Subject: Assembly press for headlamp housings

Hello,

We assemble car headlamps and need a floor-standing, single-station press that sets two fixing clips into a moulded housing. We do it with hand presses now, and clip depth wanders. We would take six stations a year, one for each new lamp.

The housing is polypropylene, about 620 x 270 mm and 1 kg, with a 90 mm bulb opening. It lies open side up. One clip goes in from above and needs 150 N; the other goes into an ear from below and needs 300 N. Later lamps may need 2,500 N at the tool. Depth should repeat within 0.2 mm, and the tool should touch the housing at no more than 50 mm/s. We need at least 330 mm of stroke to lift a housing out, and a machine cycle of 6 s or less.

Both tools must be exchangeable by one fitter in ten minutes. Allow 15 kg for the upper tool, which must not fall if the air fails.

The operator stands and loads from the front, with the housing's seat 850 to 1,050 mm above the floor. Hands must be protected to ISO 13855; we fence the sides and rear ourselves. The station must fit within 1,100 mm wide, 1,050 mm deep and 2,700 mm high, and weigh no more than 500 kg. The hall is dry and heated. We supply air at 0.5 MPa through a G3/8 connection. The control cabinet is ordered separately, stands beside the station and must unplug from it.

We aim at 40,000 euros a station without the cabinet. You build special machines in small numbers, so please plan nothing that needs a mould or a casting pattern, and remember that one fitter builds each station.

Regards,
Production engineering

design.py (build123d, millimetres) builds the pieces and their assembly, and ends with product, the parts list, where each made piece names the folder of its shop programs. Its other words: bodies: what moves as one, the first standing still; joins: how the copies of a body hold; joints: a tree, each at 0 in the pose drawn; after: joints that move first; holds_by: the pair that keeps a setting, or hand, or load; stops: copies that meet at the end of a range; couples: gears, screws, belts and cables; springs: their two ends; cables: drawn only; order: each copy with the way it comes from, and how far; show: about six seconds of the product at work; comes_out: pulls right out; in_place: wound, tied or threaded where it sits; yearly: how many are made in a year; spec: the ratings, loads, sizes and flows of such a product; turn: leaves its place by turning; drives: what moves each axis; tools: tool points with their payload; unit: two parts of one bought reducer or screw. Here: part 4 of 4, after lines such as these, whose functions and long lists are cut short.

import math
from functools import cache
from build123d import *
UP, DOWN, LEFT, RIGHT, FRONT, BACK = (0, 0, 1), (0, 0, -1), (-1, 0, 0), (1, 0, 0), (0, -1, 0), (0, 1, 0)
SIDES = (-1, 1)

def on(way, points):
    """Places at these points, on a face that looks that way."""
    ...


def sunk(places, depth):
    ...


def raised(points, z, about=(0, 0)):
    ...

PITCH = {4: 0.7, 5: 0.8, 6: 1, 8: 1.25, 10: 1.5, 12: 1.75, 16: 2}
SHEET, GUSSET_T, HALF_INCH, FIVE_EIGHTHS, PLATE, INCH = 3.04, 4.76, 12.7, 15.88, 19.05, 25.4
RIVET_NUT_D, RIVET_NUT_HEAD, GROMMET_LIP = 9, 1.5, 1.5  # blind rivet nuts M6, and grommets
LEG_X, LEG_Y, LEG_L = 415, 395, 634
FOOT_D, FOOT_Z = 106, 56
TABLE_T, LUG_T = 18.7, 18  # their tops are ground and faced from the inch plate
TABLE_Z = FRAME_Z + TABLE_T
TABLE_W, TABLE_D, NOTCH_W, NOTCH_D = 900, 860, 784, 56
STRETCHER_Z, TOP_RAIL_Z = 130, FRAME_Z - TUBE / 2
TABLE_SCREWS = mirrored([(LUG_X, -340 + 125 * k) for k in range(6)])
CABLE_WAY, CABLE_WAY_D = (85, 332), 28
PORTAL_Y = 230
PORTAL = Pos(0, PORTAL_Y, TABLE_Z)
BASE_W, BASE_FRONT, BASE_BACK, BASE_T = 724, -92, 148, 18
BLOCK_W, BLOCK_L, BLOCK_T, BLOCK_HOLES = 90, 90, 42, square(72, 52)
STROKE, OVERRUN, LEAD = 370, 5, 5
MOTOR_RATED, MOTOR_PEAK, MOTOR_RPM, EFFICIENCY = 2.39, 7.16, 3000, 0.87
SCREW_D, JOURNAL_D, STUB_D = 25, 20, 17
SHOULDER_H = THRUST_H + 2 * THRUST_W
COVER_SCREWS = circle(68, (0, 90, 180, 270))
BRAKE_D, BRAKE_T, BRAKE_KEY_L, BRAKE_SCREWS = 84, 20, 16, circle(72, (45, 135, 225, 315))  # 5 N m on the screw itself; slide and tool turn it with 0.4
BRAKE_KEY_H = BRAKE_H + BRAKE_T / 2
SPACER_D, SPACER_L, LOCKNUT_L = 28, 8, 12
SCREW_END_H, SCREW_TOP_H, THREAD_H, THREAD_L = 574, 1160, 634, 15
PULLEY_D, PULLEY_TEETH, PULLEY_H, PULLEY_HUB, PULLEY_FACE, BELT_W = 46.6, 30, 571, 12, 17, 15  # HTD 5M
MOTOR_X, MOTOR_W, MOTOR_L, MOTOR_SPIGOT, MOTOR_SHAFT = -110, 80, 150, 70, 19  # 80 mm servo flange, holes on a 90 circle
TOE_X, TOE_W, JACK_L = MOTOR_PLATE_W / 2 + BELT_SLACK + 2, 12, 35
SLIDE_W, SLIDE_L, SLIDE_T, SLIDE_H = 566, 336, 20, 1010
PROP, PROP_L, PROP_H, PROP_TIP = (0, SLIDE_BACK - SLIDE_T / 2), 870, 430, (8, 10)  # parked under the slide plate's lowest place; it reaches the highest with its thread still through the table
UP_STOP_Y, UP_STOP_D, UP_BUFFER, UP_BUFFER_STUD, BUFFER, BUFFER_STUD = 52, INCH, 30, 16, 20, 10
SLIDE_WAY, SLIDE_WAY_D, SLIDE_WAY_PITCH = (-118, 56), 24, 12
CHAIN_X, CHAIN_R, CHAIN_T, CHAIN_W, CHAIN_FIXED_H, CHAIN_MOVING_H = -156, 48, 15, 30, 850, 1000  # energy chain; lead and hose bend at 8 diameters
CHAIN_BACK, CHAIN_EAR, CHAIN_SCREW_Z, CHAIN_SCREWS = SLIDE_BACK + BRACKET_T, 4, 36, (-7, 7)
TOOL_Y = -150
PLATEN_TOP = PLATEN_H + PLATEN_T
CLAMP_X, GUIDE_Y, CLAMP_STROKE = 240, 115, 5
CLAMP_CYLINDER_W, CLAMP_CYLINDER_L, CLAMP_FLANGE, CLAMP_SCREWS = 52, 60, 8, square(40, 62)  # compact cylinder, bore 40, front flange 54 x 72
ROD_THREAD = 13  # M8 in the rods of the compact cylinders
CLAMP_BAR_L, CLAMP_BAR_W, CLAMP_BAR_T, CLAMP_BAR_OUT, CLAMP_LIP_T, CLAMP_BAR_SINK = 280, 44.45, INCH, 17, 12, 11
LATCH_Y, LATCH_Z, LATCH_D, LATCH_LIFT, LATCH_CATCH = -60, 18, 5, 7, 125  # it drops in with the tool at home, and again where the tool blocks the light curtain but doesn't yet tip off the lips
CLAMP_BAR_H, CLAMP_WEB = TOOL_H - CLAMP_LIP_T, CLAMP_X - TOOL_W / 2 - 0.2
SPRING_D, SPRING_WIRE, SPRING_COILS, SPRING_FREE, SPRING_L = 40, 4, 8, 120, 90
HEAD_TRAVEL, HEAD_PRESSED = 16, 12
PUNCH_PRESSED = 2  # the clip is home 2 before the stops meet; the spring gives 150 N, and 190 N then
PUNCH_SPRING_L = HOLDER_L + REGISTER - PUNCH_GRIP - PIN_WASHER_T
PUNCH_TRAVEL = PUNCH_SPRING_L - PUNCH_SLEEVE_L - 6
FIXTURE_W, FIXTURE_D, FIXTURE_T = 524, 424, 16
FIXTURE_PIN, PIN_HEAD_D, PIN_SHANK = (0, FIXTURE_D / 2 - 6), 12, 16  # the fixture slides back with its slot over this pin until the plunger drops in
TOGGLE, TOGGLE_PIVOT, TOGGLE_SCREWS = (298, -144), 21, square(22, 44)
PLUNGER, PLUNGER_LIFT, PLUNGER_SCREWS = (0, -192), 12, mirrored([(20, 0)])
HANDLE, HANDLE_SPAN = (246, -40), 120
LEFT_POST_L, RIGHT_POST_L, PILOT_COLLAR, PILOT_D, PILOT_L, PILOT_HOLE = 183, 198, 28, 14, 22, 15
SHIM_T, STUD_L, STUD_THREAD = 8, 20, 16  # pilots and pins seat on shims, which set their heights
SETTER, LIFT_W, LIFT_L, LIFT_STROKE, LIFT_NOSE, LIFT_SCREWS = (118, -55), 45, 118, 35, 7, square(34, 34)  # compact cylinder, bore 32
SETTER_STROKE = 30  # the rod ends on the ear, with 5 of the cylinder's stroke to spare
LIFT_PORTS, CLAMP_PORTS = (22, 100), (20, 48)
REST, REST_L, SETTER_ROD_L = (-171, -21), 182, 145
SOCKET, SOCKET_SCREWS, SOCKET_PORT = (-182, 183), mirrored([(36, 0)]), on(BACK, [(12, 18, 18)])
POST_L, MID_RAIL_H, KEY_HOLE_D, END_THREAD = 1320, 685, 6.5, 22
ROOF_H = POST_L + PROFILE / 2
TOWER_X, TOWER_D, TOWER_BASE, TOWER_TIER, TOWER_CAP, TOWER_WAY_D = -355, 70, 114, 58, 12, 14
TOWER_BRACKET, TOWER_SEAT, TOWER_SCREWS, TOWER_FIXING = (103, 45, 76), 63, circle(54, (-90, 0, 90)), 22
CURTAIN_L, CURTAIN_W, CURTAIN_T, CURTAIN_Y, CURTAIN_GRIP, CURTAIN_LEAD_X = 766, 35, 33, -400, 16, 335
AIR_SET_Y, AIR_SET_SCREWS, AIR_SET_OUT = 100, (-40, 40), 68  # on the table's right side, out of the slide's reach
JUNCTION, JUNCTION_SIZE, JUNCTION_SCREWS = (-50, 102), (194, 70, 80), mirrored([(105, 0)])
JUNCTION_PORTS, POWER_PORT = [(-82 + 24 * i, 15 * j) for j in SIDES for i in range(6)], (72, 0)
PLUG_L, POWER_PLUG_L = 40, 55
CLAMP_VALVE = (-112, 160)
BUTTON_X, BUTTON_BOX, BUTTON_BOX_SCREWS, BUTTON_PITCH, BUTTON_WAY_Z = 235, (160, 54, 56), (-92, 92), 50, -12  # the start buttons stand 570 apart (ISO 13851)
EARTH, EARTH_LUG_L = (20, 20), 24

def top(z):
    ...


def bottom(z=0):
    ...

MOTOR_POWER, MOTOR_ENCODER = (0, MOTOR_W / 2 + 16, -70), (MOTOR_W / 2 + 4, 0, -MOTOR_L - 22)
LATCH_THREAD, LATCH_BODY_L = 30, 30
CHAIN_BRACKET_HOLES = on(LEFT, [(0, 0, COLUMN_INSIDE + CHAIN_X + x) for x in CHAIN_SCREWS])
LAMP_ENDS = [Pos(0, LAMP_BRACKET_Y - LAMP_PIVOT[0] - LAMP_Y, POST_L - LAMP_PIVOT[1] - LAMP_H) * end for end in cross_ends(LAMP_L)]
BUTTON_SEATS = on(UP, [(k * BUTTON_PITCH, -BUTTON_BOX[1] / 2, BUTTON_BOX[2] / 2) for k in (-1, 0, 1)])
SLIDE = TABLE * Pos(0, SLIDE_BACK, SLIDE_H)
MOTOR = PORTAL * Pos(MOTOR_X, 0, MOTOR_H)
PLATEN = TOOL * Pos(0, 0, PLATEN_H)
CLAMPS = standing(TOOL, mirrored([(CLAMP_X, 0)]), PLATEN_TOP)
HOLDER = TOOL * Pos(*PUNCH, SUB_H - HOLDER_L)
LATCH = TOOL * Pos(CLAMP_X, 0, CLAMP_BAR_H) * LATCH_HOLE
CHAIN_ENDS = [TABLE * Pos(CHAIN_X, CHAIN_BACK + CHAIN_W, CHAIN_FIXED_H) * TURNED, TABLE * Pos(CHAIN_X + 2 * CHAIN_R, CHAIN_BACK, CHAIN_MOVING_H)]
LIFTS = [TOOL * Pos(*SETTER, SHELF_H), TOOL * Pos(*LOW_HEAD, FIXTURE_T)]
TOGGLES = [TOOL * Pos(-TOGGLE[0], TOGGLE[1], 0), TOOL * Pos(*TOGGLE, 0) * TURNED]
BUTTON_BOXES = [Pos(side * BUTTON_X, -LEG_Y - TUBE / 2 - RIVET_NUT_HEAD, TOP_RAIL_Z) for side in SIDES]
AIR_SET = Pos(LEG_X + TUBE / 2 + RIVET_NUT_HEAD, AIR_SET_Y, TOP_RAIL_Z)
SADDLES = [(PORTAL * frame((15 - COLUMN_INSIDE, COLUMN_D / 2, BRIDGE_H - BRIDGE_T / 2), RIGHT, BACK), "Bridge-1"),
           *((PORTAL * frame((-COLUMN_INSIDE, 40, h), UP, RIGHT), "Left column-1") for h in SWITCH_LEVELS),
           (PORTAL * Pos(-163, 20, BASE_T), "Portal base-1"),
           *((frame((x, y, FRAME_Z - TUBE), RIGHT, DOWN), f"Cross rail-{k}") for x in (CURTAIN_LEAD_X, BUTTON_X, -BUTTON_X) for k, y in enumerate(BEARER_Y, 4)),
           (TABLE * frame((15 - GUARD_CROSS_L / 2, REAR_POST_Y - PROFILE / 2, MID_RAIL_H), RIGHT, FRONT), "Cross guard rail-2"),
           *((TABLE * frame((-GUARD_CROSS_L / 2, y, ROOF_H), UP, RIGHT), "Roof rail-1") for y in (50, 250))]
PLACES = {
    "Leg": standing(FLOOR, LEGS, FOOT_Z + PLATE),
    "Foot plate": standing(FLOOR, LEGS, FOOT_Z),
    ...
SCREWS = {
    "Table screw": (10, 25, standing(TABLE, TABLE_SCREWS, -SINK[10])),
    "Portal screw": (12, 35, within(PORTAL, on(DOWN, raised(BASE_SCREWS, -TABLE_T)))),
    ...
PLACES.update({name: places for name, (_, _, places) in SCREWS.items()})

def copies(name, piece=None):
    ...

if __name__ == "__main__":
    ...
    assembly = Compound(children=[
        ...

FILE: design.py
        *copies("Belt guard screw"),  # Belt guard screw
        *copies("Chain screw"),  # Chain screw
        *copies("Clamp cylinder screw"),  # Clamp cylinder screw
        *copies("Clamp bar screw"),  # Clamp bar screw
        *copies("Guide screw"),  # Guide screw
        *copies("Clamp valve screw"),  # Clamp valve screw
        *copies("Hanger screw"),  # Hanger screw
        *copies("Sub-plate screw"),  # Sub-plate screw
        *copies("Stop rod screw"),  # Stop rod screw
        *copies("Counter-holder screw"),  # Counter-holder screw
        *copies("Punch screw"),  # Punch screw
        *copies("Low tool screw"),  # Low tool screw
        *copies("High tool screw"),  # High tool screw
        *copies("Pad screw"),  # Pad screw
        *copies("Pin screw"),  # Pin screw
        *copies("Support screw"),  # Support screw
        *copies("Support cap screw"),  # Support cap screw
        *copies("Nest screw"),  # Nest screw
        *copies("Nest cap screw"),  # Nest cap screw
        *copies("Anvil cylinder screw"),  # Anvil cylinder screw
        *copies("Anvil screw"),  # Anvil screw
        *copies("Setter screw"),  # Setter screw
        *copies("Shelf screw"),  # Shelf screw
        *copies("Post screw"),  # Post screw
        *copies("Flange screw"),  # Flange screw
        *copies("Fitting screw"),  # Fitting screw
        *copies("Sensor screw"),  # Sensor screw
        *copies("Strip screw"),  # Strip screw
        *copies("Toggle screw"),  # Toggle screw
        *copies("Box screw"),  # Box screw
        *copies("Earth screw"),  # Earth screw
        *copies("Column screw"),  # Column screw
        *copies("Guard screw"),  # Guard screw
        *copies("Slot screw"),  # Slot screw
        *copies("Lamp screw"),  # Lamp screw
        *copies("Tower screw"),  # Tower screw
        *copies("Curtain screw"),  # Curtain screw
        *copies("Screen screw"),  # Screen screw
        *copies("Button box screw"),  # Button box screw
        *copies("Air set screw"),  # Air set screw
    ])


# ================================================================ Product
def each(*names):
    """All copies of these pieces."""
    return [f"{name}-{k + 1}" for name in names for k in range(len(PLACES[name]))]


def nth(k, *names):
    return [f"{name}-{k}" for name in names]


def some(name, *numbers):
    return [f"{name}-{k}" for k in numbers]


def xyz(v):
    return [round(c, 3) for c in (v.position if isinstance(v, Location) else v)]


def threads(d, places, depth, male=False, pitch=None):
    return [{"male": male, "d": d, "pitch": pitch or PITCH[d], "from": xyz(a), "to": xyz(b)} for a, b in zip(places, sunk(places, depth))]


def made(material, finish, *names, **more):
    return {name: {"folder": name.lower().replace(" ", "_").replace("-", "_"), "material": material, "finish": finish, **more} for name in names}


def anodised(colour):
    return f"{colour} anodised aluminium"


def bought(what, finish, grams, material="steel", **more):
    return {"bought": what, "finish": finish, "material": material, "grams": grams, **more}


def put(names, way, travel):
    return {"put": [names] if isinstance(names, str) else names, "from": list(way), "travel": travel}


def driven(name, *numbers, clear=15):
    """Steps that bring these screws, or all of that name, along their own axes."""
    ways = {}
    for k in numbers or range(1, len(PLACES[name]) + 1):
        ways.setdefault(tuple(xyz(Plane(PLACES[name][k - 1]).z_dir)), []).append(f"{name}-{k}")
    return [put(names, way, (SCREWS[name][1] if name in SCREWS else 20) + clear) for way, names in ways.items()]


def singly(*steps):
    return [{**step, "put": [name]} for step in steps for name in step["put"]]


def group(name, *steps):
    return {"group": name, "steps": list(steps)}


def guard_rail(k, rail, way, travel, nuts=()):
    """A rail takes its two end screws on the bench, and slides down the slots."""
    return [group(rail.lower(), {"put": [rail]}, *driven("Rail end screw", 2 * k - 1, 2 * k), *([put(some("Slot nut", *nuts), LEFT, 820)] if nuts else [])),
            put("@" + rail.lower(), way, travel)]


def press_head(k):
    return group(f"press head {k}", {"put": nth(k, "Head barrel")}, put(nth(k, "Head bush"), DOWN, 50), put(nth(k, "Press rod"), UP, 190),
                 put(nth(k, "End washer"), UP, 40), *driven("End screw", k), put(nth(k, "Head spring"), DOWN, 120),
                 put(nth(k, "Press pad"), DOWN, 40), put(nth(k + 2, "End washer"), DOWN, 60), put(nth(k, "Pad screw"), DOWN, 80))


def stop_post(k, post):
    return group(f"stop post {k}", {"put": nth(k, "Post flange")}, put(post, UP, 10), *driven("Post screw", k), put(nth(k, "Shim"), UP, 20), put(nth(k, "Pilot"), UP, 30))


def laid(body, r, *corners, about=(0, 0)):
    """A lead's way over these corners (x, y, height above the table), with bends of radius r."""
    points = [Vector(about[0] + x, about[1] + y, TABLE_Z + h) for x, y, h in corners]
    ways = [(b - a).normalized() for a, b in zip(points, points[1:])]
    stations = [(points[0], ways[0])]
    for p, a, b in zip(points[1:], ways, ways[1:]):
        cut = r * math.tan(math.radians(a.get_angle(b)) / 2)
        stations += [(p - a * cut, a), (p + b * cut, b)]
    stations.append((points[-1], ways[-1]))
    return [[body, xyz(p), xyz(way)] for k, (p, way) in enumerate(stations) if k == 0 or (p - stations[k - 1][0]).length > 1]


def end_of(name, k, length):
    """The free end of a plug, throttle or switch."""
    x, y, z = (PLACES[name][k - 1] * Pos(0, 0, length)).position
    return x, y, z - TABLE_Z


def from_box(k, h):
    x, y, start = end_of("Signal plug", k, PLUG_L)
    return (x, y, start), (x, y, h)


def lead(d, *ways):
    return {"d": d, "finish": "black rubber", "through": [p for way in ways for p in way]}


def hose(d, *ways):
    return {**lead(d, *ways), "finish": "#2a7fd0 plastic"}


def to_throttle(k, back):
    x, y, h = end_of("Throttle", k, 20)
    return (x, y + back, h), (x, y, h)


def to_switch(k, back, low):
    x, y, h = end_of("Proximity switch", k, 64)
    return (-172, back, low), (-172, back, h), (-172, y + 60, h), (x, y + 25, h), (x, y, h)


def chain_way(k, side):
    """Down into the fixed end of the energy chain, and out of its moving end through the slide plate to the clamp valve; k counts the chain's ways from the front."""
    y, over, moving_x = CHAIN_BACK + k * CHAIN_W / 3, CHAIN_FIXED_H + 94 - 12 * k, CHAIN_X + 2 * CHAIN_R
    x, h = SLIDE_WAY[0] + side * SLIDE_WAY_PITCH / 2, SLIDE_H + SLIDE_WAY[1]
    return ([(CHAIN_X - 20 + 10 * k, 316, over), (CHAIN_X, y, over), (CHAIN_X, y, CHAIN_FIXED_H - 10)],
            [(moving_x, y, CHAIN_MOVING_H - 10), (moving_x, y, h), (x, y, h), (x, TOOL_Y + CLAMP_VALVE[1] + 18, h)])


def down_the_way(k, h, x, y, deeper=0):
    """From a plug of the junction box to its own place in the cable way, and down it."""
    x, y = CABLE_WAY[0] + x, CABLE_WAY[1] + y
    return *from_box(k, h), (x, y, h), (x, y, UNDER_RAILS - deeper)


def to_buttons(side):
    h = TOP_RAIL_Z - TABLE_Z + BUTTON_WAY_Z
    return [(side * BUTTON_X, y, z) for y, z in ((290, UNDER_RAILS), (-220, UNDER_RAILS), (-300, h), (GLAND_Y, h))]


STEEL, SHAFT, ALUMINIUM, ACETAL = "mild steel S235", "steel C45", "aluminium 6061-T6", "acetal (POM)"
BRONZE, TOOL_STEEL, SPRING_STEEL, EXTRUSION = "phosphor bronze", "tool steel O1", "spring steel", "aluminium 6063-T6"
IVORY, GREEN, SALMON = "#f0f0e0 paint", "#84fc84 paint", "#fc8880 paint"
BLUE, YELLOW, MAGENTA, BLACK = "#1c8ce0 paint", "#f4f070 paint", "#f000f0 paint", "#141414 paint"
SCREW_UNIT = "ball screw 25 x 5, ends machined, with flange nut DIN 69051"
SERVO = "AC servo motor 750 W 230 V 2.39 N m 3000 rpm, 80 mm flange, 24 V brake, absolute encoder, thermal protector"
THRUST_BEARING = "angular contact ball bearing 7204 B-2RS 20 x 47 x 14, of a pair matched back to back with light preload"
BRAKE_UNIT = "spring-applied brake 5 N m, 24 V 12 W, bore 17 with keyway"
LATCH_UNIT = "spring index plunger 5 mm, M10, with rest position and position sensor 24 V 0.2 W"
BLOCK_UNIT = "flange ball block HGW30CC with end wipers"
CLAMP_UNIT = "compact air cylinder 40 x 10, front flange, two reed switches 24 V"
LIFT_UNIT = "compact air cylinder 32 x 35 with end lock, two reed switches 24 V"
TOGGLE_UNIT, PLUNGER_UNIT = "over-centre toggle clamp 1 kN", "spring index plunger 10 mm with flange and rest position"
TOWER_UNIT, CURTAIN_UNIT = "signal tower 70 mm, three tiers, 24 V 6 W", "safety light curtain type 4, 14 mm, 24 V 5 W"
BUTTON_THREAD = threads(22, top(0), 12, True, 1)
PRESS_FORCE = 2000 * math.pi * EFFICIENCY / LEAD  # N for each N m of the motor
TOOL_AXIS = (0, TOOL_Y)
GLAND_Y = BUTTON_BOXES[0].position.Y - 6  # where a lead fans out in its button box
HEADS_PRESSED = {"low head": HEAD_PRESSED, "high head": HEAD_PRESSED, "punch": PUNCH_PRESSED}
STUD = threads(8, top(STUD_THREAD - STUD_L), STUD_THREAD, True)
UNDER_RAILS = -87  # leads under the table
SCREW_SLANT = 17
SIGNAL_LOOP, AIR_LOOP = chain_way(1, 1), chain_way(2, -1)
AIR_X, AIR_H = AIR_SET.position.X + 26, TOP_RAIL_Z - TABLE_Z - 34  # the air set's ports

product = {
    "name": "Single-station servo press for lamp housings",
    "yearly": 6,
    "pieces": {
        **made(STEEL, IVORY, "Leg", "Foot plate", "Side rail", "Cross rail", "Front rail", "Frame gusset", "Table lug"),
        **made(STEEL, GREEN, "Table plate", threads=threads(16, on(UP, [(*PROP, 0)]), TABLE_T)),
        **made(STEEL, GREEN, "Guide strip", "Clamp bar"),
        **made(STEEL, SALMON, "Portal base", "Left column", "Right column", "Portal head", "Column rib", "Bridge", "Bridge boss", "Motor hanger", "Rail pad"),
        **made(STEEL, IVORY, "Nut bracket", "Nut plate", "Nut rib", "Lamp bracket"),
        **made(STEEL, "#d0f8c8 paint", "Tower bracket"),
        **made(STEEL, BLACK, "Front screen"),  # matt, so that it doesn't mirror the curtain's beams
        **made(STEEL, "blackened steel", "Motor plate", "Switch bracket", "Counter-holder"),
        **made(STEEL, "blackened steel", "Chain bracket", threads=threads(4, CHAIN_BRACKET_HOLES, SHEET)),
        **made(ACETAL, "#84fc84 plastic", "Skid"),
        **made(SHAFT, "blackened steel", "Bearing spacer", "Bearing cover", "Up stop", "Shim"),
        **made(ALUMINIUM, anodised("#f08010"), "Slide plate", "Platen brace"),
        **made(ALUMINIUM, anodised("#84fc84"), "Platen"),
        **made(SHAFT, GREEN, "Guide pin"),
        **made(BRONZE, GREEN, "Guide bush"),
        **made(BRONZE, BRONZE, "Head bush"),
        **made(ALUMINIUM, anodised("#8c8cfc"), "Tool plate", "Sub-plate", "Shelf"),
        **made(SHAFT, YELLOW, "Hanger rod", "Shelf leg", "Punch holder"),
        **made(TOOL_STEEL, YELLOW, "Punch"),
        **made(SHAFT, BLUE, "Long stop rod", "Short stop rod", "Post flange"),
        **made(SHAFT, BLUE, "Left stop post", threads=threads(8, top(LEFT_POST_L), 20)),
        **made(SHAFT, BLUE, "Right stop post", threads=threads(8, top(RIGHT_POST_L), 20)),
        **made(SHAFT, "#383058 paint", "Pilot", threads=STUD),
        **made(SHAFT, MAGENTA, "Setter rod", "Rest pin", threads=STUD),
        **made(ALUMINIUM, anodised("#4020a0"), "Head barrel"),
        **made(SHAFT, "steel", "Press rod"),
        **made(SPRING_STEEL, "#50301c paint", "Head spring"),
        **made(SPRING_STEEL, "steel", "Punch spring"),
        **made(ACETAL, "#0808d0 plastic", "Press pad"),
        **made(ALUMINIUM, anodised("#0808d0"), "Support cap"),
        **made(ALUMINIUM, anodised("#fcfcfc"), "Fixture plate", threads=threads(8, on(UP, raised([REST], FIXTURE_T)), FIXTURE_T)),
        **made(ALUMINIUM, anodised("#087808"), "Nest base", "Anvil", "Rear support", "Side locator"),
        **made(ACETAL, "#087808 plastic", "Nest", "Nest head"),
        **made(ALUMINIUM, anodised("#141414"), "Nest post"),
        **made(ALUMINIUM, anodised("#383058"), "Nest cap"),
        **made("PA12", "black plastic", "Belt guard", "Pulley cover"),
        **made(EXTRUSION, anodised("#141414"), "Front post", "Rear post", "Bottom guard rail", "Middle guard rail", "Cross guard rail", "Roof rail"),
        "Levelling foot": bought("levelling foot 106 mm, M16 x 65", GREEN, 750, threads=threads(16, top(110), 65, True)),
        "Slide prop": bought("threaded rod DIN 976 M16 x 880, ends machined", "zinc steel", 1150, threads=threads(16, top(PROP_L), PROP_L, True)),
        "Profile rail": bought("profile rail HGR30 x 960", "steel", 4300),
        "Rail block": bought(BLOCK_UNIT, "steel", 1130, threads=threads(10, on(UP, raised(BLOCK_HOLES, BLOCK_T)), 16)),
        "Block seal": bought(BLOCK_UNIT, "#e00000 plastic", 15, "rubber NBR"),
        "Ball screw": bought(SCREW_UNIT, "steel", 1960, threads=threads(JOURNAL_D, top(THREAD_H + THREAD_L - SCREW_END_H), THREAD_L, True, 1)),
        "Ball nut": bought(SCREW_UNIT, "steel", 380),
        "Thrust inner ring": bought(THRUST_BEARING, "steel", 35),
        "Thrust outer ring": bought(THRUST_BEARING, "steel", 75),
        "Screw brake": bought(BRAKE_UNIT, "blackened steel", 600),
        "Brake disc": bought(BRAKE_UNIT, "steel", 90),
        "Brake key": bought("parallel key DIN 6885 A 5 x 5 x 16", "steel", 3),
        "Locknut": bought("self-locking bearing locknut M20 x 1", "blackened steel", 55, threads=threads(JOURNAL_D, top(LOCKNUT_L), LOCKNUT_L, pitch=1)),
        **{name: bought(f"toothed pulley HTD 30-5M-15, bore {bore} with keyway", "aluminium", 110, "aluminium",
                        threads=threads(5, on(RIGHT, [(19, 0, PULLEY_HUB / 2 + 1)]), 6.5)) for name, bore in (("Screw pulley", STUB_D), ("Motor pulley", MOTOR_SHAFT))},
        "Toothed belt": bought("toothed belt HTD 370-5M-15", "black rubber", 22, "rubber CR"),
        "Screw key": bought("parallel key DIN 6885 A 5 x 5 x 25", "steel", 5),
        "Motor key": bought("parallel key DIN 6885 A 6 x 6 x 25", "steel", 7),
        "Servo motor": bought(SERVO, BLACK, 2700, "aluminium", threads=threads(23, on(DOWN, [MOTOR_POWER]), 10, pitch=1) + threads(12, on(DOWN, [MOTOR_ENCODER]), 10, pitch=1)),
        "Servo rotor": bought(SERVO, "steel", 900),
        "Up buffer": bought("polyurethane buffer 30 x 30, 90 Shore A, 27 J, with M8 stud", "black rubber", 40, "TPU", threads=threads(8, top(0), UP_BUFFER_STUD, True)),
        "Buffer": bought("polyurethane buffer 20 x 20, 90 Shore A, 8 J, with M6 stud", "black rubber", 14, "TPU", threads=threads(6, top(0), BUFFER_STUD, True)),
        "Latch body": bought(LATCH_UNIT, "steel", 32, threads=threads(10, top(0), LATCH_THREAD, True)),
        "Latch pin": bought(LATCH_UNIT, "black plastic", 16),
        "Clamp cylinder": bought(CLAMP_UNIT, "#284828 paint", 380, "aluminium", threads=threads(5, on(BACK, [(0, CLAMP_CYLINDER_W / 2, z) for z in CLAMP_PORTS]), 5)),
        "Clamp piston": bought(CLAMP_UNIT, "steel", 130, threads=threads(8, bottom(CLAMP_BAR_H + CLAMP_BAR_T - PLATEN_TOP), ROD_THREAD)),
        "Lift cylinder": bought(LIFT_UNIT, "#c8c0a8 paint", 470, "aluminium",
                                threads=threads(6, on(DOWN, raised(LIFT_SCREWS, 0)), 16) + threads(5, on(BACK, [(0, LIFT_W / 2, z) for z in LIFT_PORTS]), 5)),
        "Lift piston": bought(LIFT_UNIT, "steel", 170, threads=threads(8, top(LIFT_L + LIFT_NOSE), ROD_THREAD)),
        "Throttle": bought("one-way throttle M5 for 4 mm tube", "white plastic", 5, "PBT-GF30", threads=threads(5, top(0), 4, True)),
        "Clamp valve": bought("valve block, 5/2 solenoid valves 24 V 2 W with pilot check valves", GREEN, 280, "aluminium"),
        "Valve block": bought("monitored dump and soft-start valve block 24 V 4 W", "#284828 paint", 480, "aluminium"),
        "Fixture valve": bought("5/2 solenoid valve 24 V 2 W on its sub-base", "black plastic", 190, "aluminium"),
        "Air set": bought("air set G3/8: lockable shut-off, filter-regulator with gauge, pressure switch 24 V", BLACK, 850, "aluminium"),
        "Toggle base": bought(TOGGLE_UNIT, "blackened steel", 90),
        "Toggle arm": bought(TOGGLE_UNIT, "#28287c paint", 70),
        "Plunger body": bought(PLUNGER_UNIT, "#d080f8 paint", 80),
        "Plunger pin": bought(PLUNGER_UNIT, IVORY, 55),
        "Handle": bought("bridge handle 120 mm, M8", "black plastic", 85, "PA6-GF30", threads=threads(8, on(DOWN, [(0, side * HANDLE_SPAN / 2, 0) for side in SIDES]), 16)),
        "Part sensor": bought("photoelectric sensor 24 V 0.5 W", "white plastic", 20, "ABS"),
        "Fixture socket": bought("keyed multi-pole socket for 24 V and air", "#8080b0 paint", 170, "aluminium", threads=threads(12, SOCKET_PORT, 10, pitch=1)),
        "Lamp housing": bought("workpiece: moulded headlamp housing with the punch's clip laid in", "#00e0dc plastic", 1000, "PP", prop=True),
        "Slot nut": bought("slot nut M6 for slot 10", "zinc steel", 15, threads=threads(6, top(-0.4), 7.6)),
        "Tower base": bought(TOWER_UNIT, "#d0d0c8 plastic", 190, "PC", threads=threads(4, on(DOWN, raised(TOWER_SCREWS, 0)), 8)),
        "Green tier": bought(TOWER_UNIT, "#00e000 plastic", 80, "PC"),
        "Red tier": bought(TOWER_UNIT, "#f00000 plastic", 80, "PC"),
        "Yellow tier": bought(TOWER_UNIT, "#f4f070 plastic", 80, "PC"),
        "Tower cap": bought(TOWER_UNIT, "#d0d0c8 plastic", 30, "PC"),
        "Work light": bought("LED machine light 625 mm, 24 V 18 W", "#d4d8f0 paint", 1500, "aluminium", threads=threads(6, LAMP_ENDS, 16)),
        "Light curtain": bought(CURTAIN_UNIT, "#e0dc00 paint", 950, "aluminium"),
        "Curtain window": bought(CURTAIN_UNIT, "#d00000 plastic", 25, "acrylic"),
        "Splitter": bought("24 V distribution block, four ways", "black plastic", 50, "PA6"),
        "Proximity switch": bought("inductive proximity switch M12, 8 mm on all metals, 24 V 0.3 W", "chrome", 30, "brass", threads=threads(12, top(58), 54, True, 1)),
        "Junction box": bought("junction box IP65 with keyed M12, M23 and Han sockets", "light grey paint", 1200, "aluminium",
                               threads=threads(12, on(UP, raised(JUNCTION_PORTS, JUNCTION_SIZE[2])), 10, pitch=1) + threads(23, on(UP, raised([POWER_PORT], JUNCTION_SIZE[2])), 10, pitch=1)),
        "Signal plug": bought("keyed plug M12, 4 to 12 poles, 1.5 A", "black plastic", 18, "PA6", threads=threads(12, top(0), 8, True, 1)),
        "Power plug": bought("keyed plug M23, 28 A", "chrome", 110, "brass", threads=threads(23, top(0), 8, True, 1)),
        "Grommet": bought("sleeve grommet 28 x 37", "black rubber", 10, "rubber EPDM"),
        "Rail grommet": bought("split grommet 18 mm for 5 mm cable", "black rubber", 2, "rubber EPDM"),
        "Slide grommet": bought("split grommet 24 x 20 for two 6 mm cables", "black rubber", 11, "rubber EPDM"),
        "Tower grommet": bought("cable grommet 14 mm for 5 mm cable", "black rubber", 2, "rubber EPDM"),
        "Cable saddle": bought("self-adhesive cable saddle with tie", "black plastic", 2, "PA6"),
        "Earth lug": bought("serrated earth ring terminal M6 for 6 mm2", "zinc steel", 4, "copper"),
        "Chain end": bought("end bracket with strain relief, of an energy chain 15 x 30, R48, 530 long", "black plastic", 18, "PA6"),
        "Button box": bought("button box for 24 V with cable gland and three ring nuts M22 x 1", "light grey paint", 420, "aluminium", threads=threads(22, BUTTON_SEATS, 9, pitch=1)),
        "Emergency stop": bought("emergency stop button 22 mm, two NC contacts 24 V", "#d00000 plastic", 55, "PA6", threads=BUTTON_THREAD),
        "Start button": bought("shrouded push button 22 mm for two-hand control, NO and NC contact 24 V", "#00a000 plastic", 55, "PA6", threads=BUTTON_THREAD),
        "Key switch": bought("key switch 22 mm, 24 V, tool change", "black plastic", 50, "PA6", threads=BUTTON_THREAD),
        "Reset button": bought("push button 22 mm, 24 V, reset", "#1c50c0 plastic", 35, "PA6", threads=BUTTON_THREAD),
        "Rivet nut": bought("blind rivet nut M6, flat head, knurled", "zinc steel", 5, threads=threads(6, top(RIVET_NUT_HEAD - 7), 9)),
        "Guard spacer": bought("spacer 8.4 x 13 x 16", "zinc steel", 10),
        **{f"{head} pin": bought(f"hardened locating pin, {head.lower()} head 12 f7, shank 10 g6 tapped M6", "steel", 15, threads=threads(6, bottom(-PIN_SHANK), 12))
           for head in ("Round", "Diamond")},
        **{name: bought("heavy washer DIN 7349 6.4 x 17 x 3", "zinc steel", 5) for name in ("Pin washer", "Punch washer")},
        "Punch sleeve": bought("spacer sleeve 6.4 x 10 x 25", "zinc steel", 9),
        "End washer": bought("large washer ISO 7093 8.4 x 24 x 2", "zinc steel", 6),
        **{name: {"bought": size} for name, size in {
            "Foot nut": "ISO4035 M16", "Prop nut": "ISO4035 M16", "Switch nut": "ISO4035 M12x1", "Slot washer": "ISO7089 M8", "Set screw": "ISO4026 M5x6",
            "Jack screw": f"ISO4026 M6x{JACK_L}", "Jack nut": "ISO4035 M6", "Skid screw": "ISO10642 M5x16", "Slide dowel": "ISO2338 8x24", "Tool stop pin": "ISO2338 10x28",
            "Rail end screw": "ISO7380 M8x20", "Post end screw": "ISO7380 M8x20"}.items()},
        **{name: {"bought": f"ISO4762 M{d}x{length}", "finish": "blackened steel"} for name, (d, length, _) in SCREWS.items()},
    },

    "bodies": {
        "frame": [],
        "slide": each("Slide plate", "Rail block", "Block seal", "Block screw", "Slide dowel", "Nut bracket", "Nut plate", "Nut rib", "Nut bracket screw", "Ball nut", "Ball nut screw",
                      "Up stop", "Up stop screw", "Up buffer", "Buffer", "Platen", "Platen screw", "Platen brace", "Brace screw", "Brace foot screw", "Tool stop pin", "Guide bush",
                      "Clamp cylinder", "Clamp cylinder screw", "Clamp valve", "Clamp valve screw", "Slide grommet") + some("Throttle", 1, 2, 3, 4)
        + nth(2, "Chain end") + some("Chain screw", 3, 4),
        "screw": each("Ball screw", "Thrust inner ring", "Bearing spacer", "Locknut", "Brake disc", "Brake key", "Screw pulley", "Screw key") + nth(1, "Set screw"),
        "rotor": each("Servo rotor", "Motor pulley", "Motor key") + nth(2, "Set screw"),
        **{f"{side} clamp": nth(k, "Clamp bar", "Clamp piston", "Clamp bar screw") + some("Guide pin", 2 * k - 1, 2 * k) + some("Guide screw", 2 * k - 1, 2 * k) + more
           for k, side, more in ((1, "left", []), (2, "right", ["Latch body-1"]))},
        "latch": ["Latch pin-1"],
        "upper tool": each("Tool plate", "Hanger rod", "Hanger screw", "Sub-plate", "Sub-plate screw", "Long stop rod", "Short stop rod", "Stop rod screw", "Head barrel",
                           "Head bush", "Head spring", "Low tool screw", "High tool screw", "Punch holder", "Punch spring", "Counter-holder", "Counter-holder screw"),
        "punch": each("Punch", "Punch washer", "Punch sleeve", "Punch screw"),
        **{f"{level} head": nth(k, "Press rod", "Press pad", "Pad screw", "End washer", "End screw") + nth(k + 2, "End washer") for k, level in ((1, "low"), (2, "high"))},
        "setter": ["Lift piston-1", "Setter rod-1", "Shim-3"],
        "anvil": ["Lift piston-2", "Anvil-1", "Anvil screw-1"],
        "left toggle": ["Toggle arm-1"],
        "right toggle": ["Toggle arm-2"],
        "plunger": ["Plunger pin-1"],
    },
    "joins": [
        # MIG fillet welds
        *[[a, b, "weld"] for a, b in [
            *zip(each("Foot plate"), each("Leg")),
            *((f"Side rail-{k}", f"Leg-{leg}") for k, legs in enumerate(((1, 2), (3, 4)) * 2, 1) for leg in legs),
            *((rail, f"Leg-{leg}") for rail, legs in (("Cross rail-1", (1, 3)), ("Cross rail-2", (2, 4)), ("Cross rail-3", (2, 4)), ("Front rail-1", (1, 3))) for leg in legs),
            *((bearer, rail) for bearer in some("Cross rail", 4, 5) for rail in some("Side rail", 3, 4)),
            *zip(each("Frame gusset"), some("Leg", 1, 1, 2, 2, 3, 3, 4, 4, 3, 3)),
            *zip(each("Frame gusset"), ["Front rail-1", "Side rail-3", "Cross rail-3", "Side rail-3", "Front rail-1", "Side rail-4", "Cross rail-3", "Side rail-4", "Cross rail-1", "Side rail-2"]),
            *((lug, "Side rail-3" if x < 0 else "Side rail-4") for lug, (x, _) in zip(each("Table lug"), TABLE_SCREWS)),
            *((column, other) for k, column in ((1, "Left column-1"), (2, "Right column-1")) for other in ("Portal base-1", "Portal head-1", "Bridge-1", *nth(k, "Column rib", "Rail pad"))),
            *((rib, "Portal base-1") for rib in each("Column rib")),
            *((piece, "Bridge-1") for piece in each("Bridge boss", "Motor hanger")),
            *((rib, plate) for rib in each("Nut rib") for plate in each("Nut plate", "Nut bracket")),
            ("Nut plate-1", "Nut bracket-1")]],
        # Dowels (m6) and bearing rings (k5) are light fits: retaining compound keeps the dowels, and the locknut the rings
        *[[a, b, "press"] for a, b in [
            *((pin, "Slide plate-1") for pin in some("Slide dowel", 1, 2)),
            *((piece, "Platen-1") for piece in some("Slide dowel", 3, 4) + each("Tool stop pin", "Guide bush")),
            *zip(each("Head bush"), each("Head barrel")),
            *((ring, "Ball screw-1") for ring in each("Thrust inner ring"))]],
        *[[nut, rail, "crimp"] for nut, rail in zip(each("Rivet nut"), ["Front rail-1"] * 6 + ["Side rail-4"] * 2)],
        *[[grommet, wall, "snap"] for grommet, wall in zip(each("Grommet", "Rail grommet", "Slide grommet", "Tower grommet"),
                                                           nth(1, "Table plate", *["Front rail"] * 4, "Slide plate", "Tower bracket"))],
        *[[saddle, ground, "glue"] for saddle, (_, ground) in zip(each("Cable saddle"), SADDLES)],
        *[["Lamp housing-1", support, "rests"] for support in each("Nest head", "Rear support", "Side locator", "Rest pin")],
    ],
    "joints": [
        {"name": "press", "type": "slide", "on": "frame", "moves": "slide", "at": xyz(SLIDE), "axis": UP, "range": [-STROKE, OVERRUN], "after": HEADS_PRESSED},
        {"name": "screw", "type": "hinge", "on": "frame", "moves": "screw", "at": xyz(PORTAL * Pos(0, 0, SHOULDER_H)), "axis": UP},
        {"name": "motor", "type": "hinge", "on": "frame", "moves": "rotor", "at": xyz(MOTOR), "axis": UP},
        *[{"name": f"{side} clamp", "type": "slide", "on": "slide", "moves": f"{side} clamp", "at": xyz(place), "axis": UP, "range": [-CLAMP_STROKE, 0]}
          for side, place in zip(("left", "right"), CLAMPS)],
        # The tool first sinks with the opened clamp bars, and then slides out on their lips
        {"name": "tool change", "type": "slide", "on": "slide", "moves": "upper tool", "at": xyz(PLATEN), "axis": FRONT, "range": [0, 300], "comes_out": True,
         "after": {"latch": LATCH_LIFT}, "holds_by": ["Clamp bar-1", "Tool plate-1"]},
        {"name": "latch", "type": "slide", "on": "right clamp", "moves": "latch", "at": xyz(LATCH), "axis": RIGHT, "range": [0, LATCH_LIFT], "holds_by": ["Latch body-1", "Latch pin-1"]},
        {"name": "punch", "type": "slide", "on": "upper tool", "moves": "punch", "at": xyz(HOLDER), "axis": UP, "range": [0, PUNCH_TRAVEL], "holds_by": "load"},
        *[{"name": f"{level} head", "type": "slide", "on": "upper tool", "moves": f"{level} head", "at": xyz(place), "axis": UP, "range": [0, HEAD_TRAVEL], "holds_by": "load"}
          for level, place in zip(("low", "high"), PLACES["Head bush"])],
        {"name": "setter", "type": "slide", "on": "frame", "moves": "setter", "at": xyz(LIFTS[0] * Pos(0, 0, LIFT_L)), "axis": UP, "range": [0, SETTER_STROKE]},
        {"name": "anvil", "type": "slide", "on": "frame", "moves": "anvil", "at": xyz(LIFTS[1] * Pos(0, 0, LIFT_L)), "axis": UP, "range": [-LIFT_STROKE, 0]},
        *[{"name": f"{side} toggle", "type": "hinge", "on": "frame", "moves": f"{side} toggle", "at": xyz(TOGGLES[k - 1] * Pos(0, 0, TOGGLE_PIVOT)), "axis": axis,
           "range": [0, 90], "holds_by": nth(k, "Toggle base", "Toggle arm")} for k, side, axis in ((1, "left", FRONT), (2, "right", BACK))],
        {"name": "plunger", "type": "slide", "on": "frame", "moves": "plunger", "at": xyz(PLACES["Plunger body"][0]), "axis": UP, "range": [0, PLUNGER_LIFT],
         "holds_by": ["Plunger body-1", "Plunger pin-1"]},
    ],
    "stops": [
        {"joint": "press", "at": -STROKE, "between": ["Long stop rod-1", "Pilot-1"]},
        {"joint": "press", "at": OVERRUN, "between": ["Up buffer-1", "Portal head-1"]},
        {"joint": "left clamp", "at": -CLAMP_STROKE, "between": ["Guide pin-1", "Guide bush-1"]},
        {"joint": "right clamp", "at": -CLAMP_STROKE, "between": ["Guide pin-3", "Guide bush-3"]},
        {"joint": "tool change", "at": 0, "between": ["Tool plate-1", "Tool stop pin-1"]},
        {"joint": "punch", "at": 0, "between": ["Punch washer-1", "Punch holder-1"]},
        {"joint": "punch", "at": PUNCH_TRAVEL, "between": ["Punch screw-1", "Sub-plate-1"]},
        {"joint": "setter", "at": SETTER_STROKE, "between": ["Setter rod-1", "Lamp housing-1"]},
    ],
    "couples": [
        {"follows": "screw", "drive": "press", "ratio": -360 / LEAD, "between": ["Ball screw-1", "Ball nut-1"], "unit": True},
        {"follows": "motor", "drive": "screw", "between": ["Motor pulley-1", "Screw pulley-1"], "belt": "Toothed belt-1"},
    ],
    "springs": [{"copy": f"Head spring-{k}", "from": ["upper tool", xyz(place * Pos(0, 0, SPRING_L))], "to": [f"{level} head", xyz(place)]}
                for k, level, place in zip((1, 2), ("low", "high"), PLACES["Head spring"])]
    + [{"copy": "Punch spring-1", "from": ["upper tool", xyz(place * Pos(0, 0, PUNCH_SPRING_L))], "to": ["punch", xyz(place)]} for place in PLACES["Punch spring"]],
    "drives": [
        {"joint": "press", "by": ["Servo motor-1", "Servo rotor-1"], "rated": round(MOTOR_RATED * PRESS_FORCE, -2), "peak": round(MOTOR_PEAK * PRESS_FORCE, -2),
         "speed": MOTOR_RPM * LEAD / 60, "brake": True},
        *[{"joint": joint, "by": nth(k, "Clamp cylinder", "Clamp piston"), "rated": 520, "peak": 520, "speed": 100} for k, joint in ((1, "left clamp"), (2, "right clamp"))],
        *[{"joint": joint, "by": nth(k, "Lift cylinder", "Lift piston"), "rated": 400, "peak": 400, "speed": 100} for k, joint in ((1, "setter"), (2, "anvil"))],
    ],
    "tools": [{"on": "Platen-1", "at": xyz(PLATEN), "payload_kg": 15}],
    # Supply. The controller, servo amplifier and safety relay stand in their own cabinet, whose three leads end at the sockets in the junction box's back.
    #   Mains: main switch -> 10 A breaker -> contactor, which stays out after an emergency stop or a loss of power until Reset is pressed -> amplifier.
    #   Motor rail: amplifier, 3 x 230 V, 4.8 A rated and 14.4 A peak -> M23 socket and plugs, 4 x 1.5 mm2 -> servo motor; a pair in the same lead feeds its brake (24 V, 0.5 A).
    #   Earth: M23 and Han sockets -> junction box -> the motor lead's fourth core, and 6 mm2 to the earth screw on the portal.
    #   Encoder: amplifier's 5 V, 0.2 A and serial input -> screened lead of its own -> M12 socket -> plug 4 -> plug 13 on the motor.
    #   24 V, 5 A from the cabinet's power unit -> Han socket, each plug fused at 1.5 A, to controller inputs and outputs:
    #     plug 1 dump valve; plugs 7 and 14 fixture socket (setter and anvil valves, their reed switches, two part sensors); plugs 2 and 9 lower and upper limit switch;
    #     plug 3 clamp valve, the clamp cylinders' reed switches and the latch's sensor, through the energy chain; plug 6 pressure switch;
    #     plug 5 the screw's brake, 0.5 A from an output of the safety relay; plug 8 roof splitter (tower, work light, curtain emitter);
    #     plug 10 curtain receiver; plugs 11 and 12 right and left button box.
    #   Start: slide, setter and anvil move only while both start buttons are held (two-hand control, ISO 13851 type IIIC), the curtain is clear, and the tool is latched and clamped.
    #     The clamps open only with the key switch turned.
    #   Stop: a start button let go, the curtain, a limit switch or an emergency stop, two channels each -> safety relay -> safe torque off and both brakes.
    #     Together they give 7 N m and stop the slide in 80 ms: ISO 13855 asks for 160 mm from the curtain to the nearest pinch, which has 176.
    #     Both brakes are on whenever the slide stands. The curtain needs no Reset; an emergency stop does, and also dumps the air.
    #   Belt: before each stroke the motor pulls 1 N m against the screw's brake; if it turns, the belt is broken or slack, and that brake stays on.
    #   Prop: after a loss of power the slide first creeps down with the motor held to 1 N m, too little to bend a prop that was left up.
    #   Air, 0.5 MPa: G3/8 inlet -> air set -> dump valve -> clamp valve and fixture valves -> throttles -> cylinders. Check valves keep the tool clamped without air.
    "cables": [
        lead(9, laid("frame", 30, end_of("Power plug", 1, POWER_PLUG_L), (22, 332, 200), (10, 286, 270), (MOTOR_X, 286, 350), end_of("Power plug", 2, POWER_PLUG_L))),
        lead(6, laid("frame", 20, *from_box(4, 190), (-66, PORTAL_Y, 280), end_of("Signal plug", 13, PLUG_L))),
        lead(4, laid("frame", 15, *from_box(5, 400), (0, 317, 500), *((0, y, BRAKE_KEY_H) for y in (317, PORTAL_Y + BRAKE_D / 2 + 5)))),
        lead(4, laid("frame", 15, *from_box(9, 440), (-172, 340, 490), *to_switch(1, 310, 540))),
        lead(4, laid("frame", 15, *from_box(2, 320), *to_switch(2, 300, 400))),
        lead(6, laid("frame", 20, *from_box(3, 380), (-120, 326, 430), (CHAIN_X - 10, 326, 480), (CHAIN_X - 10, 316, 560), *SIGNAL_LOOP[0]), laid("slide", 20, *SIGNAL_LOOP[1])),
        hose(6, laid("frame", 20, (-262, 92, 85), (-262, 92, 125), (CHAIN_X, 140, 125), (CHAIN_X, 316, 330), *AIR_LOOP[0]), laid("slide", 20, *AIR_LOOP[1])),
        {"d": CHAIN_T, "finish": "black plastic", "through": [[body, xyz(end * Pos(0, CHAIN_W / 2, 0)), way] for body, end, way in zip(("frame", "slide"), CHAIN_ENDS, (DOWN, UP))]},
        lead(4, laid("frame", 15, *down_the_way(6, 180, 4, -7)[:-1], (89, 325, -135), (AIR_X, AIR_SET_Y + 50, -135), (AIR_X, AIR_SET_Y + 50, AIR_H - 20))),
        lead(5, laid("frame", 16, *from_box(1, 165), (-158, 285, 165), (-158, 285, 25), (-158, 104, 25), (-233, 104, 21))),
        lead(6, laid("frame", 20, *from_box(7, 170), (-175, 347, 170), (-168, 347, 25), (-168, 170, 25), (-170, 130, 34), end_of("Signal plug", 14, PLUG_L))),
        hose(8, laid("frame", 25, (AIR_X, AIR_SET_Y - 65, AIR_H), (AIR_X, -20, AIR_H), (380, -20, -115), (80, 327, -115), (80, 327, 55), (-130, 82, 20), (-233, 82, 20))),
        hose(6, laid("frame", 20, (-243, 92, 85), (-243, 92, 115), (-195, 33, 115), (-195, 33, 56))),
        lead(7, laid("frame", 22, *from_box(8, 195), (-185, 388, 195), (-185, 388, 54), (-345, 388, 54), (-393, 374, 120), (-393, 374, ROOF_H),
                     (-393, -55, ROOF_H), (-265, -55, ROOF_H), (-265, -100, ROOF_H))),
        lead(5, laid("frame", 16, (-270, -110, 1333), (-270, -110, 1310), (TOWER_X, -110, 1310), (TOWER_X, -110, 1481))),
        lead(5, laid("frame", 16, (-250, -110, 1333), (-250, -110, 1305), (-250, -176, 1305))),
        lead(5, laid("frame", 16, (-235, -110, 1333), (-235, -110, 1300), (-390, -110, 1300), (-390, -330, 1300), (-345, -355, 1300), (-345, -382.5, 1300))),
        lead(5, laid("frame", 16, *down_the_way(10, 200, 6, 5), (CURTAIN_LEAD_X, 290, UNDER_RAILS), (CURTAIN_LEAD_X, -220, UNDER_RAILS),
                     *((CURTAIN_LEAD_X, y, TOP_RAIL_Z - TABLE_Z) for y in (-300, -LEG_Y)), (CURTAIN_LEAD_X, -LEG_Y, RIVET_NUT_HEAD - TABLE_T))),
        lead(5, laid("frame", 16, *down_the_way(12, 170, -6, 5.5), *to_buttons(-1))),
        lead(5, laid("frame", 16, *down_the_way(11, 185, 0, 8, deeper=12), *to_buttons(1))),
        {**lead(5, laid("frame", 16, *((EARTH[0], y, BASE_T + 3.5) for y in (EARTH[1] + EARTH_LUG_L, JUNCTION[1] - JUNCTION_SIZE[1] / 2)), about=(0, PORTAL_Y))), "finish": "#90b820 plastic"},
        *[lead(3, laid("frame", 9, (gx, gy, gh), (gx, y, gh), (x, y, h)))
          for name in ("Start button", "Emergency stop", "Key switch", "Reset button") for k in range(len(PLACES[name]))
          for x, y, h in [end_of(name, k + 1, -28)] for gx, gy, gh in to_buttons(math.copysign(1, x))[-1:]],
        # on the platen
        *[hose(4, laid("slide", 13, (x, -12, h), (x, y, h), (side * 200, y, h), *to_throttle(k, 24)))
          for k, side, x, y, h in ((1, -1, -134, -55, 1030), (2, -1, -124, -62, 1040), (3, 1, -100, -62, 1030), (4, 1, -90, -55, 1040))],
        *[lead(3, laid("slide", 10, (x, -12, 1027), (x, -70, 1027), (side * 180, -70, 1027), (side * 180, TOOL_Y, 1040), (side * 214, TOOL_Y, 1040))) for side, x in ((-1, -116), (1, -108))],
        lead(3, laid("right clamp", 10, (275, LATCH_Y + 5.5, CLAMP_BAR_H + LATCH_Z), (275, -30, CLAMP_BAR_H + LATCH_Z), about=TOOL_AXIS),
             laid("slide", 10, (295, 20, 992), (295, 48, 1000), (295, 48, 1023.6), (170, 48, 1023.6), (170, 76, 1023.6), (-104, 76, 1023.6), (-104, 138, 1023.6), about=TOOL_AXIS)),
        # on the fixture
        *[hose(6, laid("frame", 20, (-153, y, 25), (x, y, 25), (x, -84, 25), about=TOOL_AXIS)) for x, y in ((100, 190), (215, 197))],
        *[lead(4, laid("frame", 13, (-153, y, 33), (x, y, 33), (x, -84, 33), about=TOOL_AXIS)) for x, y in ((106, 184), (209, 190))],
        lead(3, laid("frame", 10, (-153, 168, 24), (20, 168, 24), (20, -50, 24), (-8, -60, 60), (-8, -60, 140), (-8, -83, 140), about=TOOL_AXIS)),
        lead(3, laid("frame", 10, (-153, 172, 24), (42, 172, 24), (42, 0, 24), (42, 0, 140), (42, -38, 140), about=TOOL_AXIS)),
        lead(3, laid("frame", 10, (-153, 176, 24), (80, 176, 24), (80, 0, 24), (80, 0, 160), (80, -55, 160), (95.5, -55, 160), about=TOOL_AXIS)),
        lead(3, laid("frame", 10, (-165, 165, 40), (-165, 95, 40), (-135, 66, 60), (-112.5, 66, 60), about=TOOL_AXIS)),
        *[hose(4, laid("frame", 13, (x, -234, h), (x, -138, h), (rise, -138, h), *to_throttle(k, 24.5))) for k, x, rise, h in ((5, 208, 118, 60), (6, 214, 132, 75))],
        *[hose(4, laid("frame", 13, (x, -234, h), (x, -15, h), (-40, -15, h), *to_throttle(k, 26.5))) for k, x, h in ((7, 92, 50), (8, 98, 75))],
    ],
    # Table plate, portal, ball screw and slide hang from a hoist until they are fastened
    "order": [
        group("table frame", {"put": each("Leg")}, put(each("Foot plate"), DOWN, 30),
              put(some("Side rail", 1, 2), UP, 650), put(some("Cross rail", 1, 2), UP, 650), put(some("Side rail", 3, 4), UP, 70),
              put(some("Cross rail", 3, 4, 5) + ["Front rail-1"], UP, 70), put(each("Table lug"), UP, 30),
              *singly(put(some("Frame gusset", 1, 5, 9), FRONT, 40), put(some("Frame gusset", 3, 7), BACK, 40),
                      put(some("Frame gusset", 2, 4), LEFT, 40), put(some("Frame gusset", 6, 8, 10), RIGHT, 40))),
        {"put": ["@table frame"]}, *driven("Rivet nut"), *driven("Rail grommet"),
        group("feet", {"put": each("Levelling foot")}, put(each("Foot nut"), UP, 70)), put("@feet", DOWN, 60),
        put("Table plate-1", UP, 30), *driven("Table screw"), put(each("Skid"), UP, 40), *driven("Skid screw"),
        put(each("Round pin", "Diamond pin"), UP, 40), put(each("Pin washer"), DOWN, 20), *driven("Pin screw"),
        put("Slide prop-1", UP, 900), put("Prop nut-1", UP, 460),
        # The welded portal is annealed; its foot, the pins' holes, the rails' seats and the boss's bore are then cut to one datum
        group("portal", {"put": ["Portal base-1"]}, put(each("Left column", "Right column"), UP, 30), put(each("Column rib"), BACK, 90),
              group("bridge", {"put": ["Bridge-1"]}, put("Bridge boss-1", UP, 70), put(each("Motor hanger"), DOWN, 30)), put("@bridge", FRONT, 170),
              put(each("Rail pad"), FRONT, 30), put("Portal head-1", UP, 30)),
        put("@portal", UP, 40), *driven("Portal screw"),
        put(each("Profile rail"), FRONT, 40), *driven("Rail screw"),
        *[{"put": nth(k, "Rail block", "Block seal"), "path": [[0, 0, -drop], [0, -120, 0]]} for k, drop in ((2, 910), (4, 910), (1, 690), (3, 690))],
        group("ball screw", group("nut bracket", {"put": ["Nut bracket-1"]}, put("Nut plate-1", BACK, 30), put(each("Nut rib"), UP, 60)), {"put": ["@nut bracket"]},
              put(each("Ball screw", "Ball nut"), UP, 570), *singly(*driven("Ball nut screw")), *driven("Buffer")),
        # It is longer than the gap under the portal's head, and goes into the boss aslant.
        {"put": ["@ball screw"], "turn": {"at": xyz(PORTAL * Pos(0, 0, SHOULDER_H)), "axis": RIGHT, "angle": SCREW_SLANT},
         "path": [xyz(Vector(0, 0, 135).rotate(Axis.X, SCREW_SLANT)), [0, -300, 0]]},
        *[put(nth(k, "Thrust inner ring", "Thrust outer ring"), DOWN, 110) for k in (1, 2)],
        put("Bearing spacer-1", DOWN, 100), put("Locknut-1", DOWN, 90), put("Bearing cover-1", DOWN, 100),
        *[{"put": nth(k, "Cover screw"), "path": [[0, 0, -100], [0, 200 if y > 1 else -200, 0]]} for k, (_, y) in enumerate(COVER_SCREWS, 1)],
        put("Brake key-1", RIGHT, 15), put(each("Screw brake", "Brake disc"), DOWN, 70), *driven("Brake screw", clear=50),
        group("up stop", {"put": ["Up stop-1"]}, put("Up buffer-1", UP, 20)), put("@up stop", BACK, 80), *driven("Up stop screw"),
        group("slide", {"put": ["Slide plate-1"]}, put(some("Slide dowel", 1, 2) + ["Slide grommet-1"], BACK, 30),
              group("platen", {"put": ["Platen-1"]}, put(some("Slide dowel", 3, 4), BACK, 30)),
              put("@platen", FRONT, 30), *driven("Platen screw"), put(each("Platen brace"), UP, 170), *driven("Brace screw"), *driven("Brace foot screw"),
              put(each("Tool stop pin"), DOWN, 30), put(each("Guide bush"), UP, 40),
              *[put(nth(k, "Clamp cylinder", "Clamp piston"), UP, 40) for k in (1, 2)], *driven("Clamp cylinder screw"), *driven("Throttle", 1, 2, 3, 4),
              put(each("Clamp bar"), DOWN, 30), *driven("Clamp bar screw"), put(each("Guide pin"), UP, 70), *driven("Guide screw"),
              put("Clamp valve-1", UP, 30), *driven("Clamp valve screw")),
        put("@slide", FRONT, 260), *driven("Block screw"), *driven("Nut bracket screw"),
        put("Screw key-1", RIGHT, 15), put("Screw pulley-1", DOWN, 45), *driven("Set screw", 1),
        *[step for k in (1, 2) for step in (
            group(f"switch {k}", {"put": nth(k, "Switch bracket")}, put(nth(k, "Proximity switch"), BACK, 50), put(nth(k, "Switch nut"), BACK, 30), put(nth(k + 2, "Switch nut"), FRONT, 50)),
            put(f"@switch {k}", BACK, 230))],
        group("chain bracket", {"put": ["Chain bracket-1"]}, put("Chain end-1", FRONT, 30), *driven("Chain screw", 1, 2)), put("@chain bracket", BACK, 230),
        *singly(*driven("Column screw")), put("Chain end-2", DOWN, 50), *singly(*driven("Chain screw", 3, 4)), *driven("Cable saddle", 1, 2, 3, 4),
        group("motor", {"put": each("Servo motor", "Servo rotor")}, put("Motor key-1", RIGHT, 15), put("Motor pulley-1", UP, 40), *driven("Set screw", 2),
              put("Motor plate-1", UP, 50), *driven("Motor screw"), put("Belt guard-1", UP, 50), *driven("Belt guard screw", 1, 2, clear=50)),
        {"put": ["@motor"], "path": [[0, 0, -55], [0, 250, 0]]}, *singly(put(each("Slot washer"), DOWN, 20), *driven("Motor plate screw")),
        {"put": ["Toothed belt-1"], "in_place": "threaded"},  # it is endless: it lies under the hood beforehand, and goes over the screw's bare pulley with the motor slid in
        *[step for k in (1, 2) for step in (group(f"jack {k}", {"put": nth(k, "Jack screw")}, put(nth(k, "Jack nut"), LEFT, 40)), put(f"@jack {k}", RIGHT, 40))],
        put("Pulley cover-1", DOWN, 50), *[{"put": nth(k, "Belt guard screw"), "path": [[25, 0, 0], [0, 0, -120]]} for k in (3, 4)],
        put("Valve block-1", UP, 45), put(each("Junction box", "Grommet", "Earth lug"), UP, 45), *driven("Box screw"), *driven("Earth screw"), *driven("Signal plug", *range(1, 14)), *driven("Power plug"),
        press_head(1), press_head(2),
        group("punch", {"put": ["Punch holder-1"]}, put("Punch-1", DOWN, 40), put("Punch washer-1", UP, 50), put("Punch sleeve-1", UP, 50),
              put("Punch screw-1", UP, 60), put("Punch spring-1", UP, 45)),
        group("upper tool", {"put": ["Sub-plate-1"]}, put("@press head 1", DOWN, 20), put("@punch", DOWN, 20), *driven("Low tool screw"),
              put(each("Hanger rod"), UP, 20), *singly(*driven("Sub-plate screw")), put("Tool plate-1", UP, 20), *driven("Hanger screw"),
              put(each("Long stop rod", "Short stop rod", "Counter-holder"), DOWN, 20), *driven("Stop rod screw"), *driven("Counter-holder screw"),
              put("@press head 2", DOWN, 20), *driven("High tool screw")),
        put("@upper tool", FRONT, 300), put(each("Latch body", "Latch pin"), RIGHT, 50),
        put(each("Guide strip"), UP, 30), *driven("Strip screw"),
        stop_post(1, "Left stop post-1"), stop_post(2, "Right stop post-1"),
        group("shelf", {"put": ["Shelf-1"]}, put("@stop post 2", UP, 20), *driven("Flange screw", 5, 6, 7, 8), put(nth(1, "Lift cylinder", "Lift piston"), UP, 20), *driven("Setter screw"),
              *driven("Throttle", 5, 6), put("Shim-3", UP, 20), put("Setter rod-1", UP, 30), put(each("Part sensor"), UP, 20), *driven("Sensor screw")),
        group("fixture", {"put": ["Fixture plate-1"]}, put(each("Fixture valve", "Fixture socket"), UP, 20), put(each("Plunger body", "Plunger pin"), UP, 40), *driven("Fitting screw"),
              put("@stop post 1", UP, 20), *driven("Flange screw", 1, 2, 3, 4), put(nth(2, "Lift cylinder", "Lift piston"), UP, 20), *driven("Anvil cylinder screw"),
              *driven("Throttle", 7, 8), put("Anvil-1", UP, 20), *driven("Anvil screw"), put("Shim-4", UP, 20), put("Rest pin-1", UP, 30),
              put("Nest base-1", UP, 200), put("Nest-1", UP, 200), *driven("Nest screw"),
              put(each("Shelf leg", "Handle", "Rear support", "Side locator"), UP, 20), *driven("Support screw"),
              put("Support cap-1", UP, 20), *driven("Support cap screw"), put("@shelf", UP, 200), *driven("Shelf screw"),
              put("Nest head-1", UP, 30), put("Nest post-1", UP, 20), put("Nest cap-1", UP, 20), *driven("Nest cap screw")),
        {"put": ["@fixture"], "path": [[0, 0, 40], [0, -520, 0]]}, {"put": ["Signal plug-14"], "path": [[0, 35, 0], [0, 0, 70], [-300, 0, 0]]},  # over the valve block
        *[put(nth(k, "Toggle base", "Toggle arm"), UP, 30) for k in (1, 2)], *driven("Toggle screw", 1, 2, 3, 4, clear=35), *driven("Toggle screw", 5, 6, 7, 8, clear=35),
        put(each("Front post", "Rear post", "Guard spacer"), UP, 30),
        *[step for k, rail in enumerate(each("Bottom guard rail"), 1) for step in guard_rail(k, rail, UP, POST_L)], *driven("Guard screw"),
        *guard_rail(5, "Cross guard rail-1", UP, POST_L),
        *[step for k, rail in ((3, "Middle guard rail-1"), (4, "Middle guard rail-2"), (6, "Cross guard rail-2")) for step in guard_rail(k, rail, UP, MID_RAIL_H)],
        *driven("Post end screw"), put(each("Roof rail"), FRONT, TABLE_D),
        *guard_rail(7, "Cross guard rail-3", BACK, 70), *guard_rail(8, "Cross guard rail-4", FRONT, 330, range(1, 7)), *guard_rail(9, "Cross guard rail-5", FRONT, 70, (7, 8)),
        group("tower", {"put": each("Tower base", "Green tier", "Red tier", "Yellow tier", "Tower cap")}, put("Tower bracket-1", DOWN, 20), *driven("Tower screw"),
              put("Tower grommet-1", DOWN, 50)),
        put("@tower", UP, 60),
        group("lamp", {"put": ["Work light-1"]}, put(each("Lamp bracket"), UP, 60), *driven("Lamp screw")), put("@lamp", DOWN, 60),
        put("Splitter-1", BACK, 30), *driven("Slot screw"),
        put(nth(1, "Light curtain", "Curtain window"), UP, 40), put(nth(2, "Light curtain", "Curtain window"), DOWN, 40), *singly(*driven("Curtain screw", clear=25)),
        put(each("Front screen"), FRONT, 60), *driven("Screen screw"),
        *driven("Cable saddle", *range(5, len(SADDLES) + 1)), put("Air set-1", RIGHT, 30), *driven("Air set screw"),
        *[step for k, middle in ((1, "Key switch-1"), (2, "Reset button-1")) for step in (
            group(f"button box {k}", {"put": nth(k, "Button box")}, put([*nth(k, "Start button", "Emergency stop"), middle], UP, 40)), put(f"@button box {k}", FRONT, 30))],
        *driven("Button box screw"),
        {"put": ["Lamp housing-1"], "path": [[0, 0, 155], [0, -600, 0]]},
    ],
    "show": [
        {"move": {"anvil": -LIFT_STROKE, "left clamp": -CLAMP_STROKE, "right clamp": -CLAMP_STROKE}, "seconds": 0.4},
        {"move": {"anvil": 0, "left clamp": 0, "right clamp": 0}, "seconds": 0.4},
        {"move": {"press": HEAD_PRESSED - STROKE}, "seconds": 1.6, "steady": True},
        {"move": {"press": -STROKE, **HEADS_PRESSED}, "seconds": 0.5},
        {"move": {"setter": SETTER_STROKE}, "seconds": 0.5},
        {"move": {"setter": 0}, "seconds": 0.5},
        {"move": {"press": HEAD_PRESSED - STROKE, **dict.fromkeys(HEADS_PRESSED, 0)}, "seconds": 0.3},
        {"move": {"press": 0}, "seconds": 1.6, "steady": True},
        {"light": True, "seconds": 0.5},
    ],
    "spec": {
        "size": [round(LEG_X + FOOT_D / 2 + AIR_SET.position.X + AIR_SET_OUT), round(LEG_Y + FOOT_D / 2 - BUTTON_BOXES[0].position.Y + BUTTON_BOX[1]), 2400],
        "grams": 419000,
        "loads": [{"on": "Platen-1", "newtons": 2500, "way": UP, "at": xyz(PLATEN)}],
    },
}
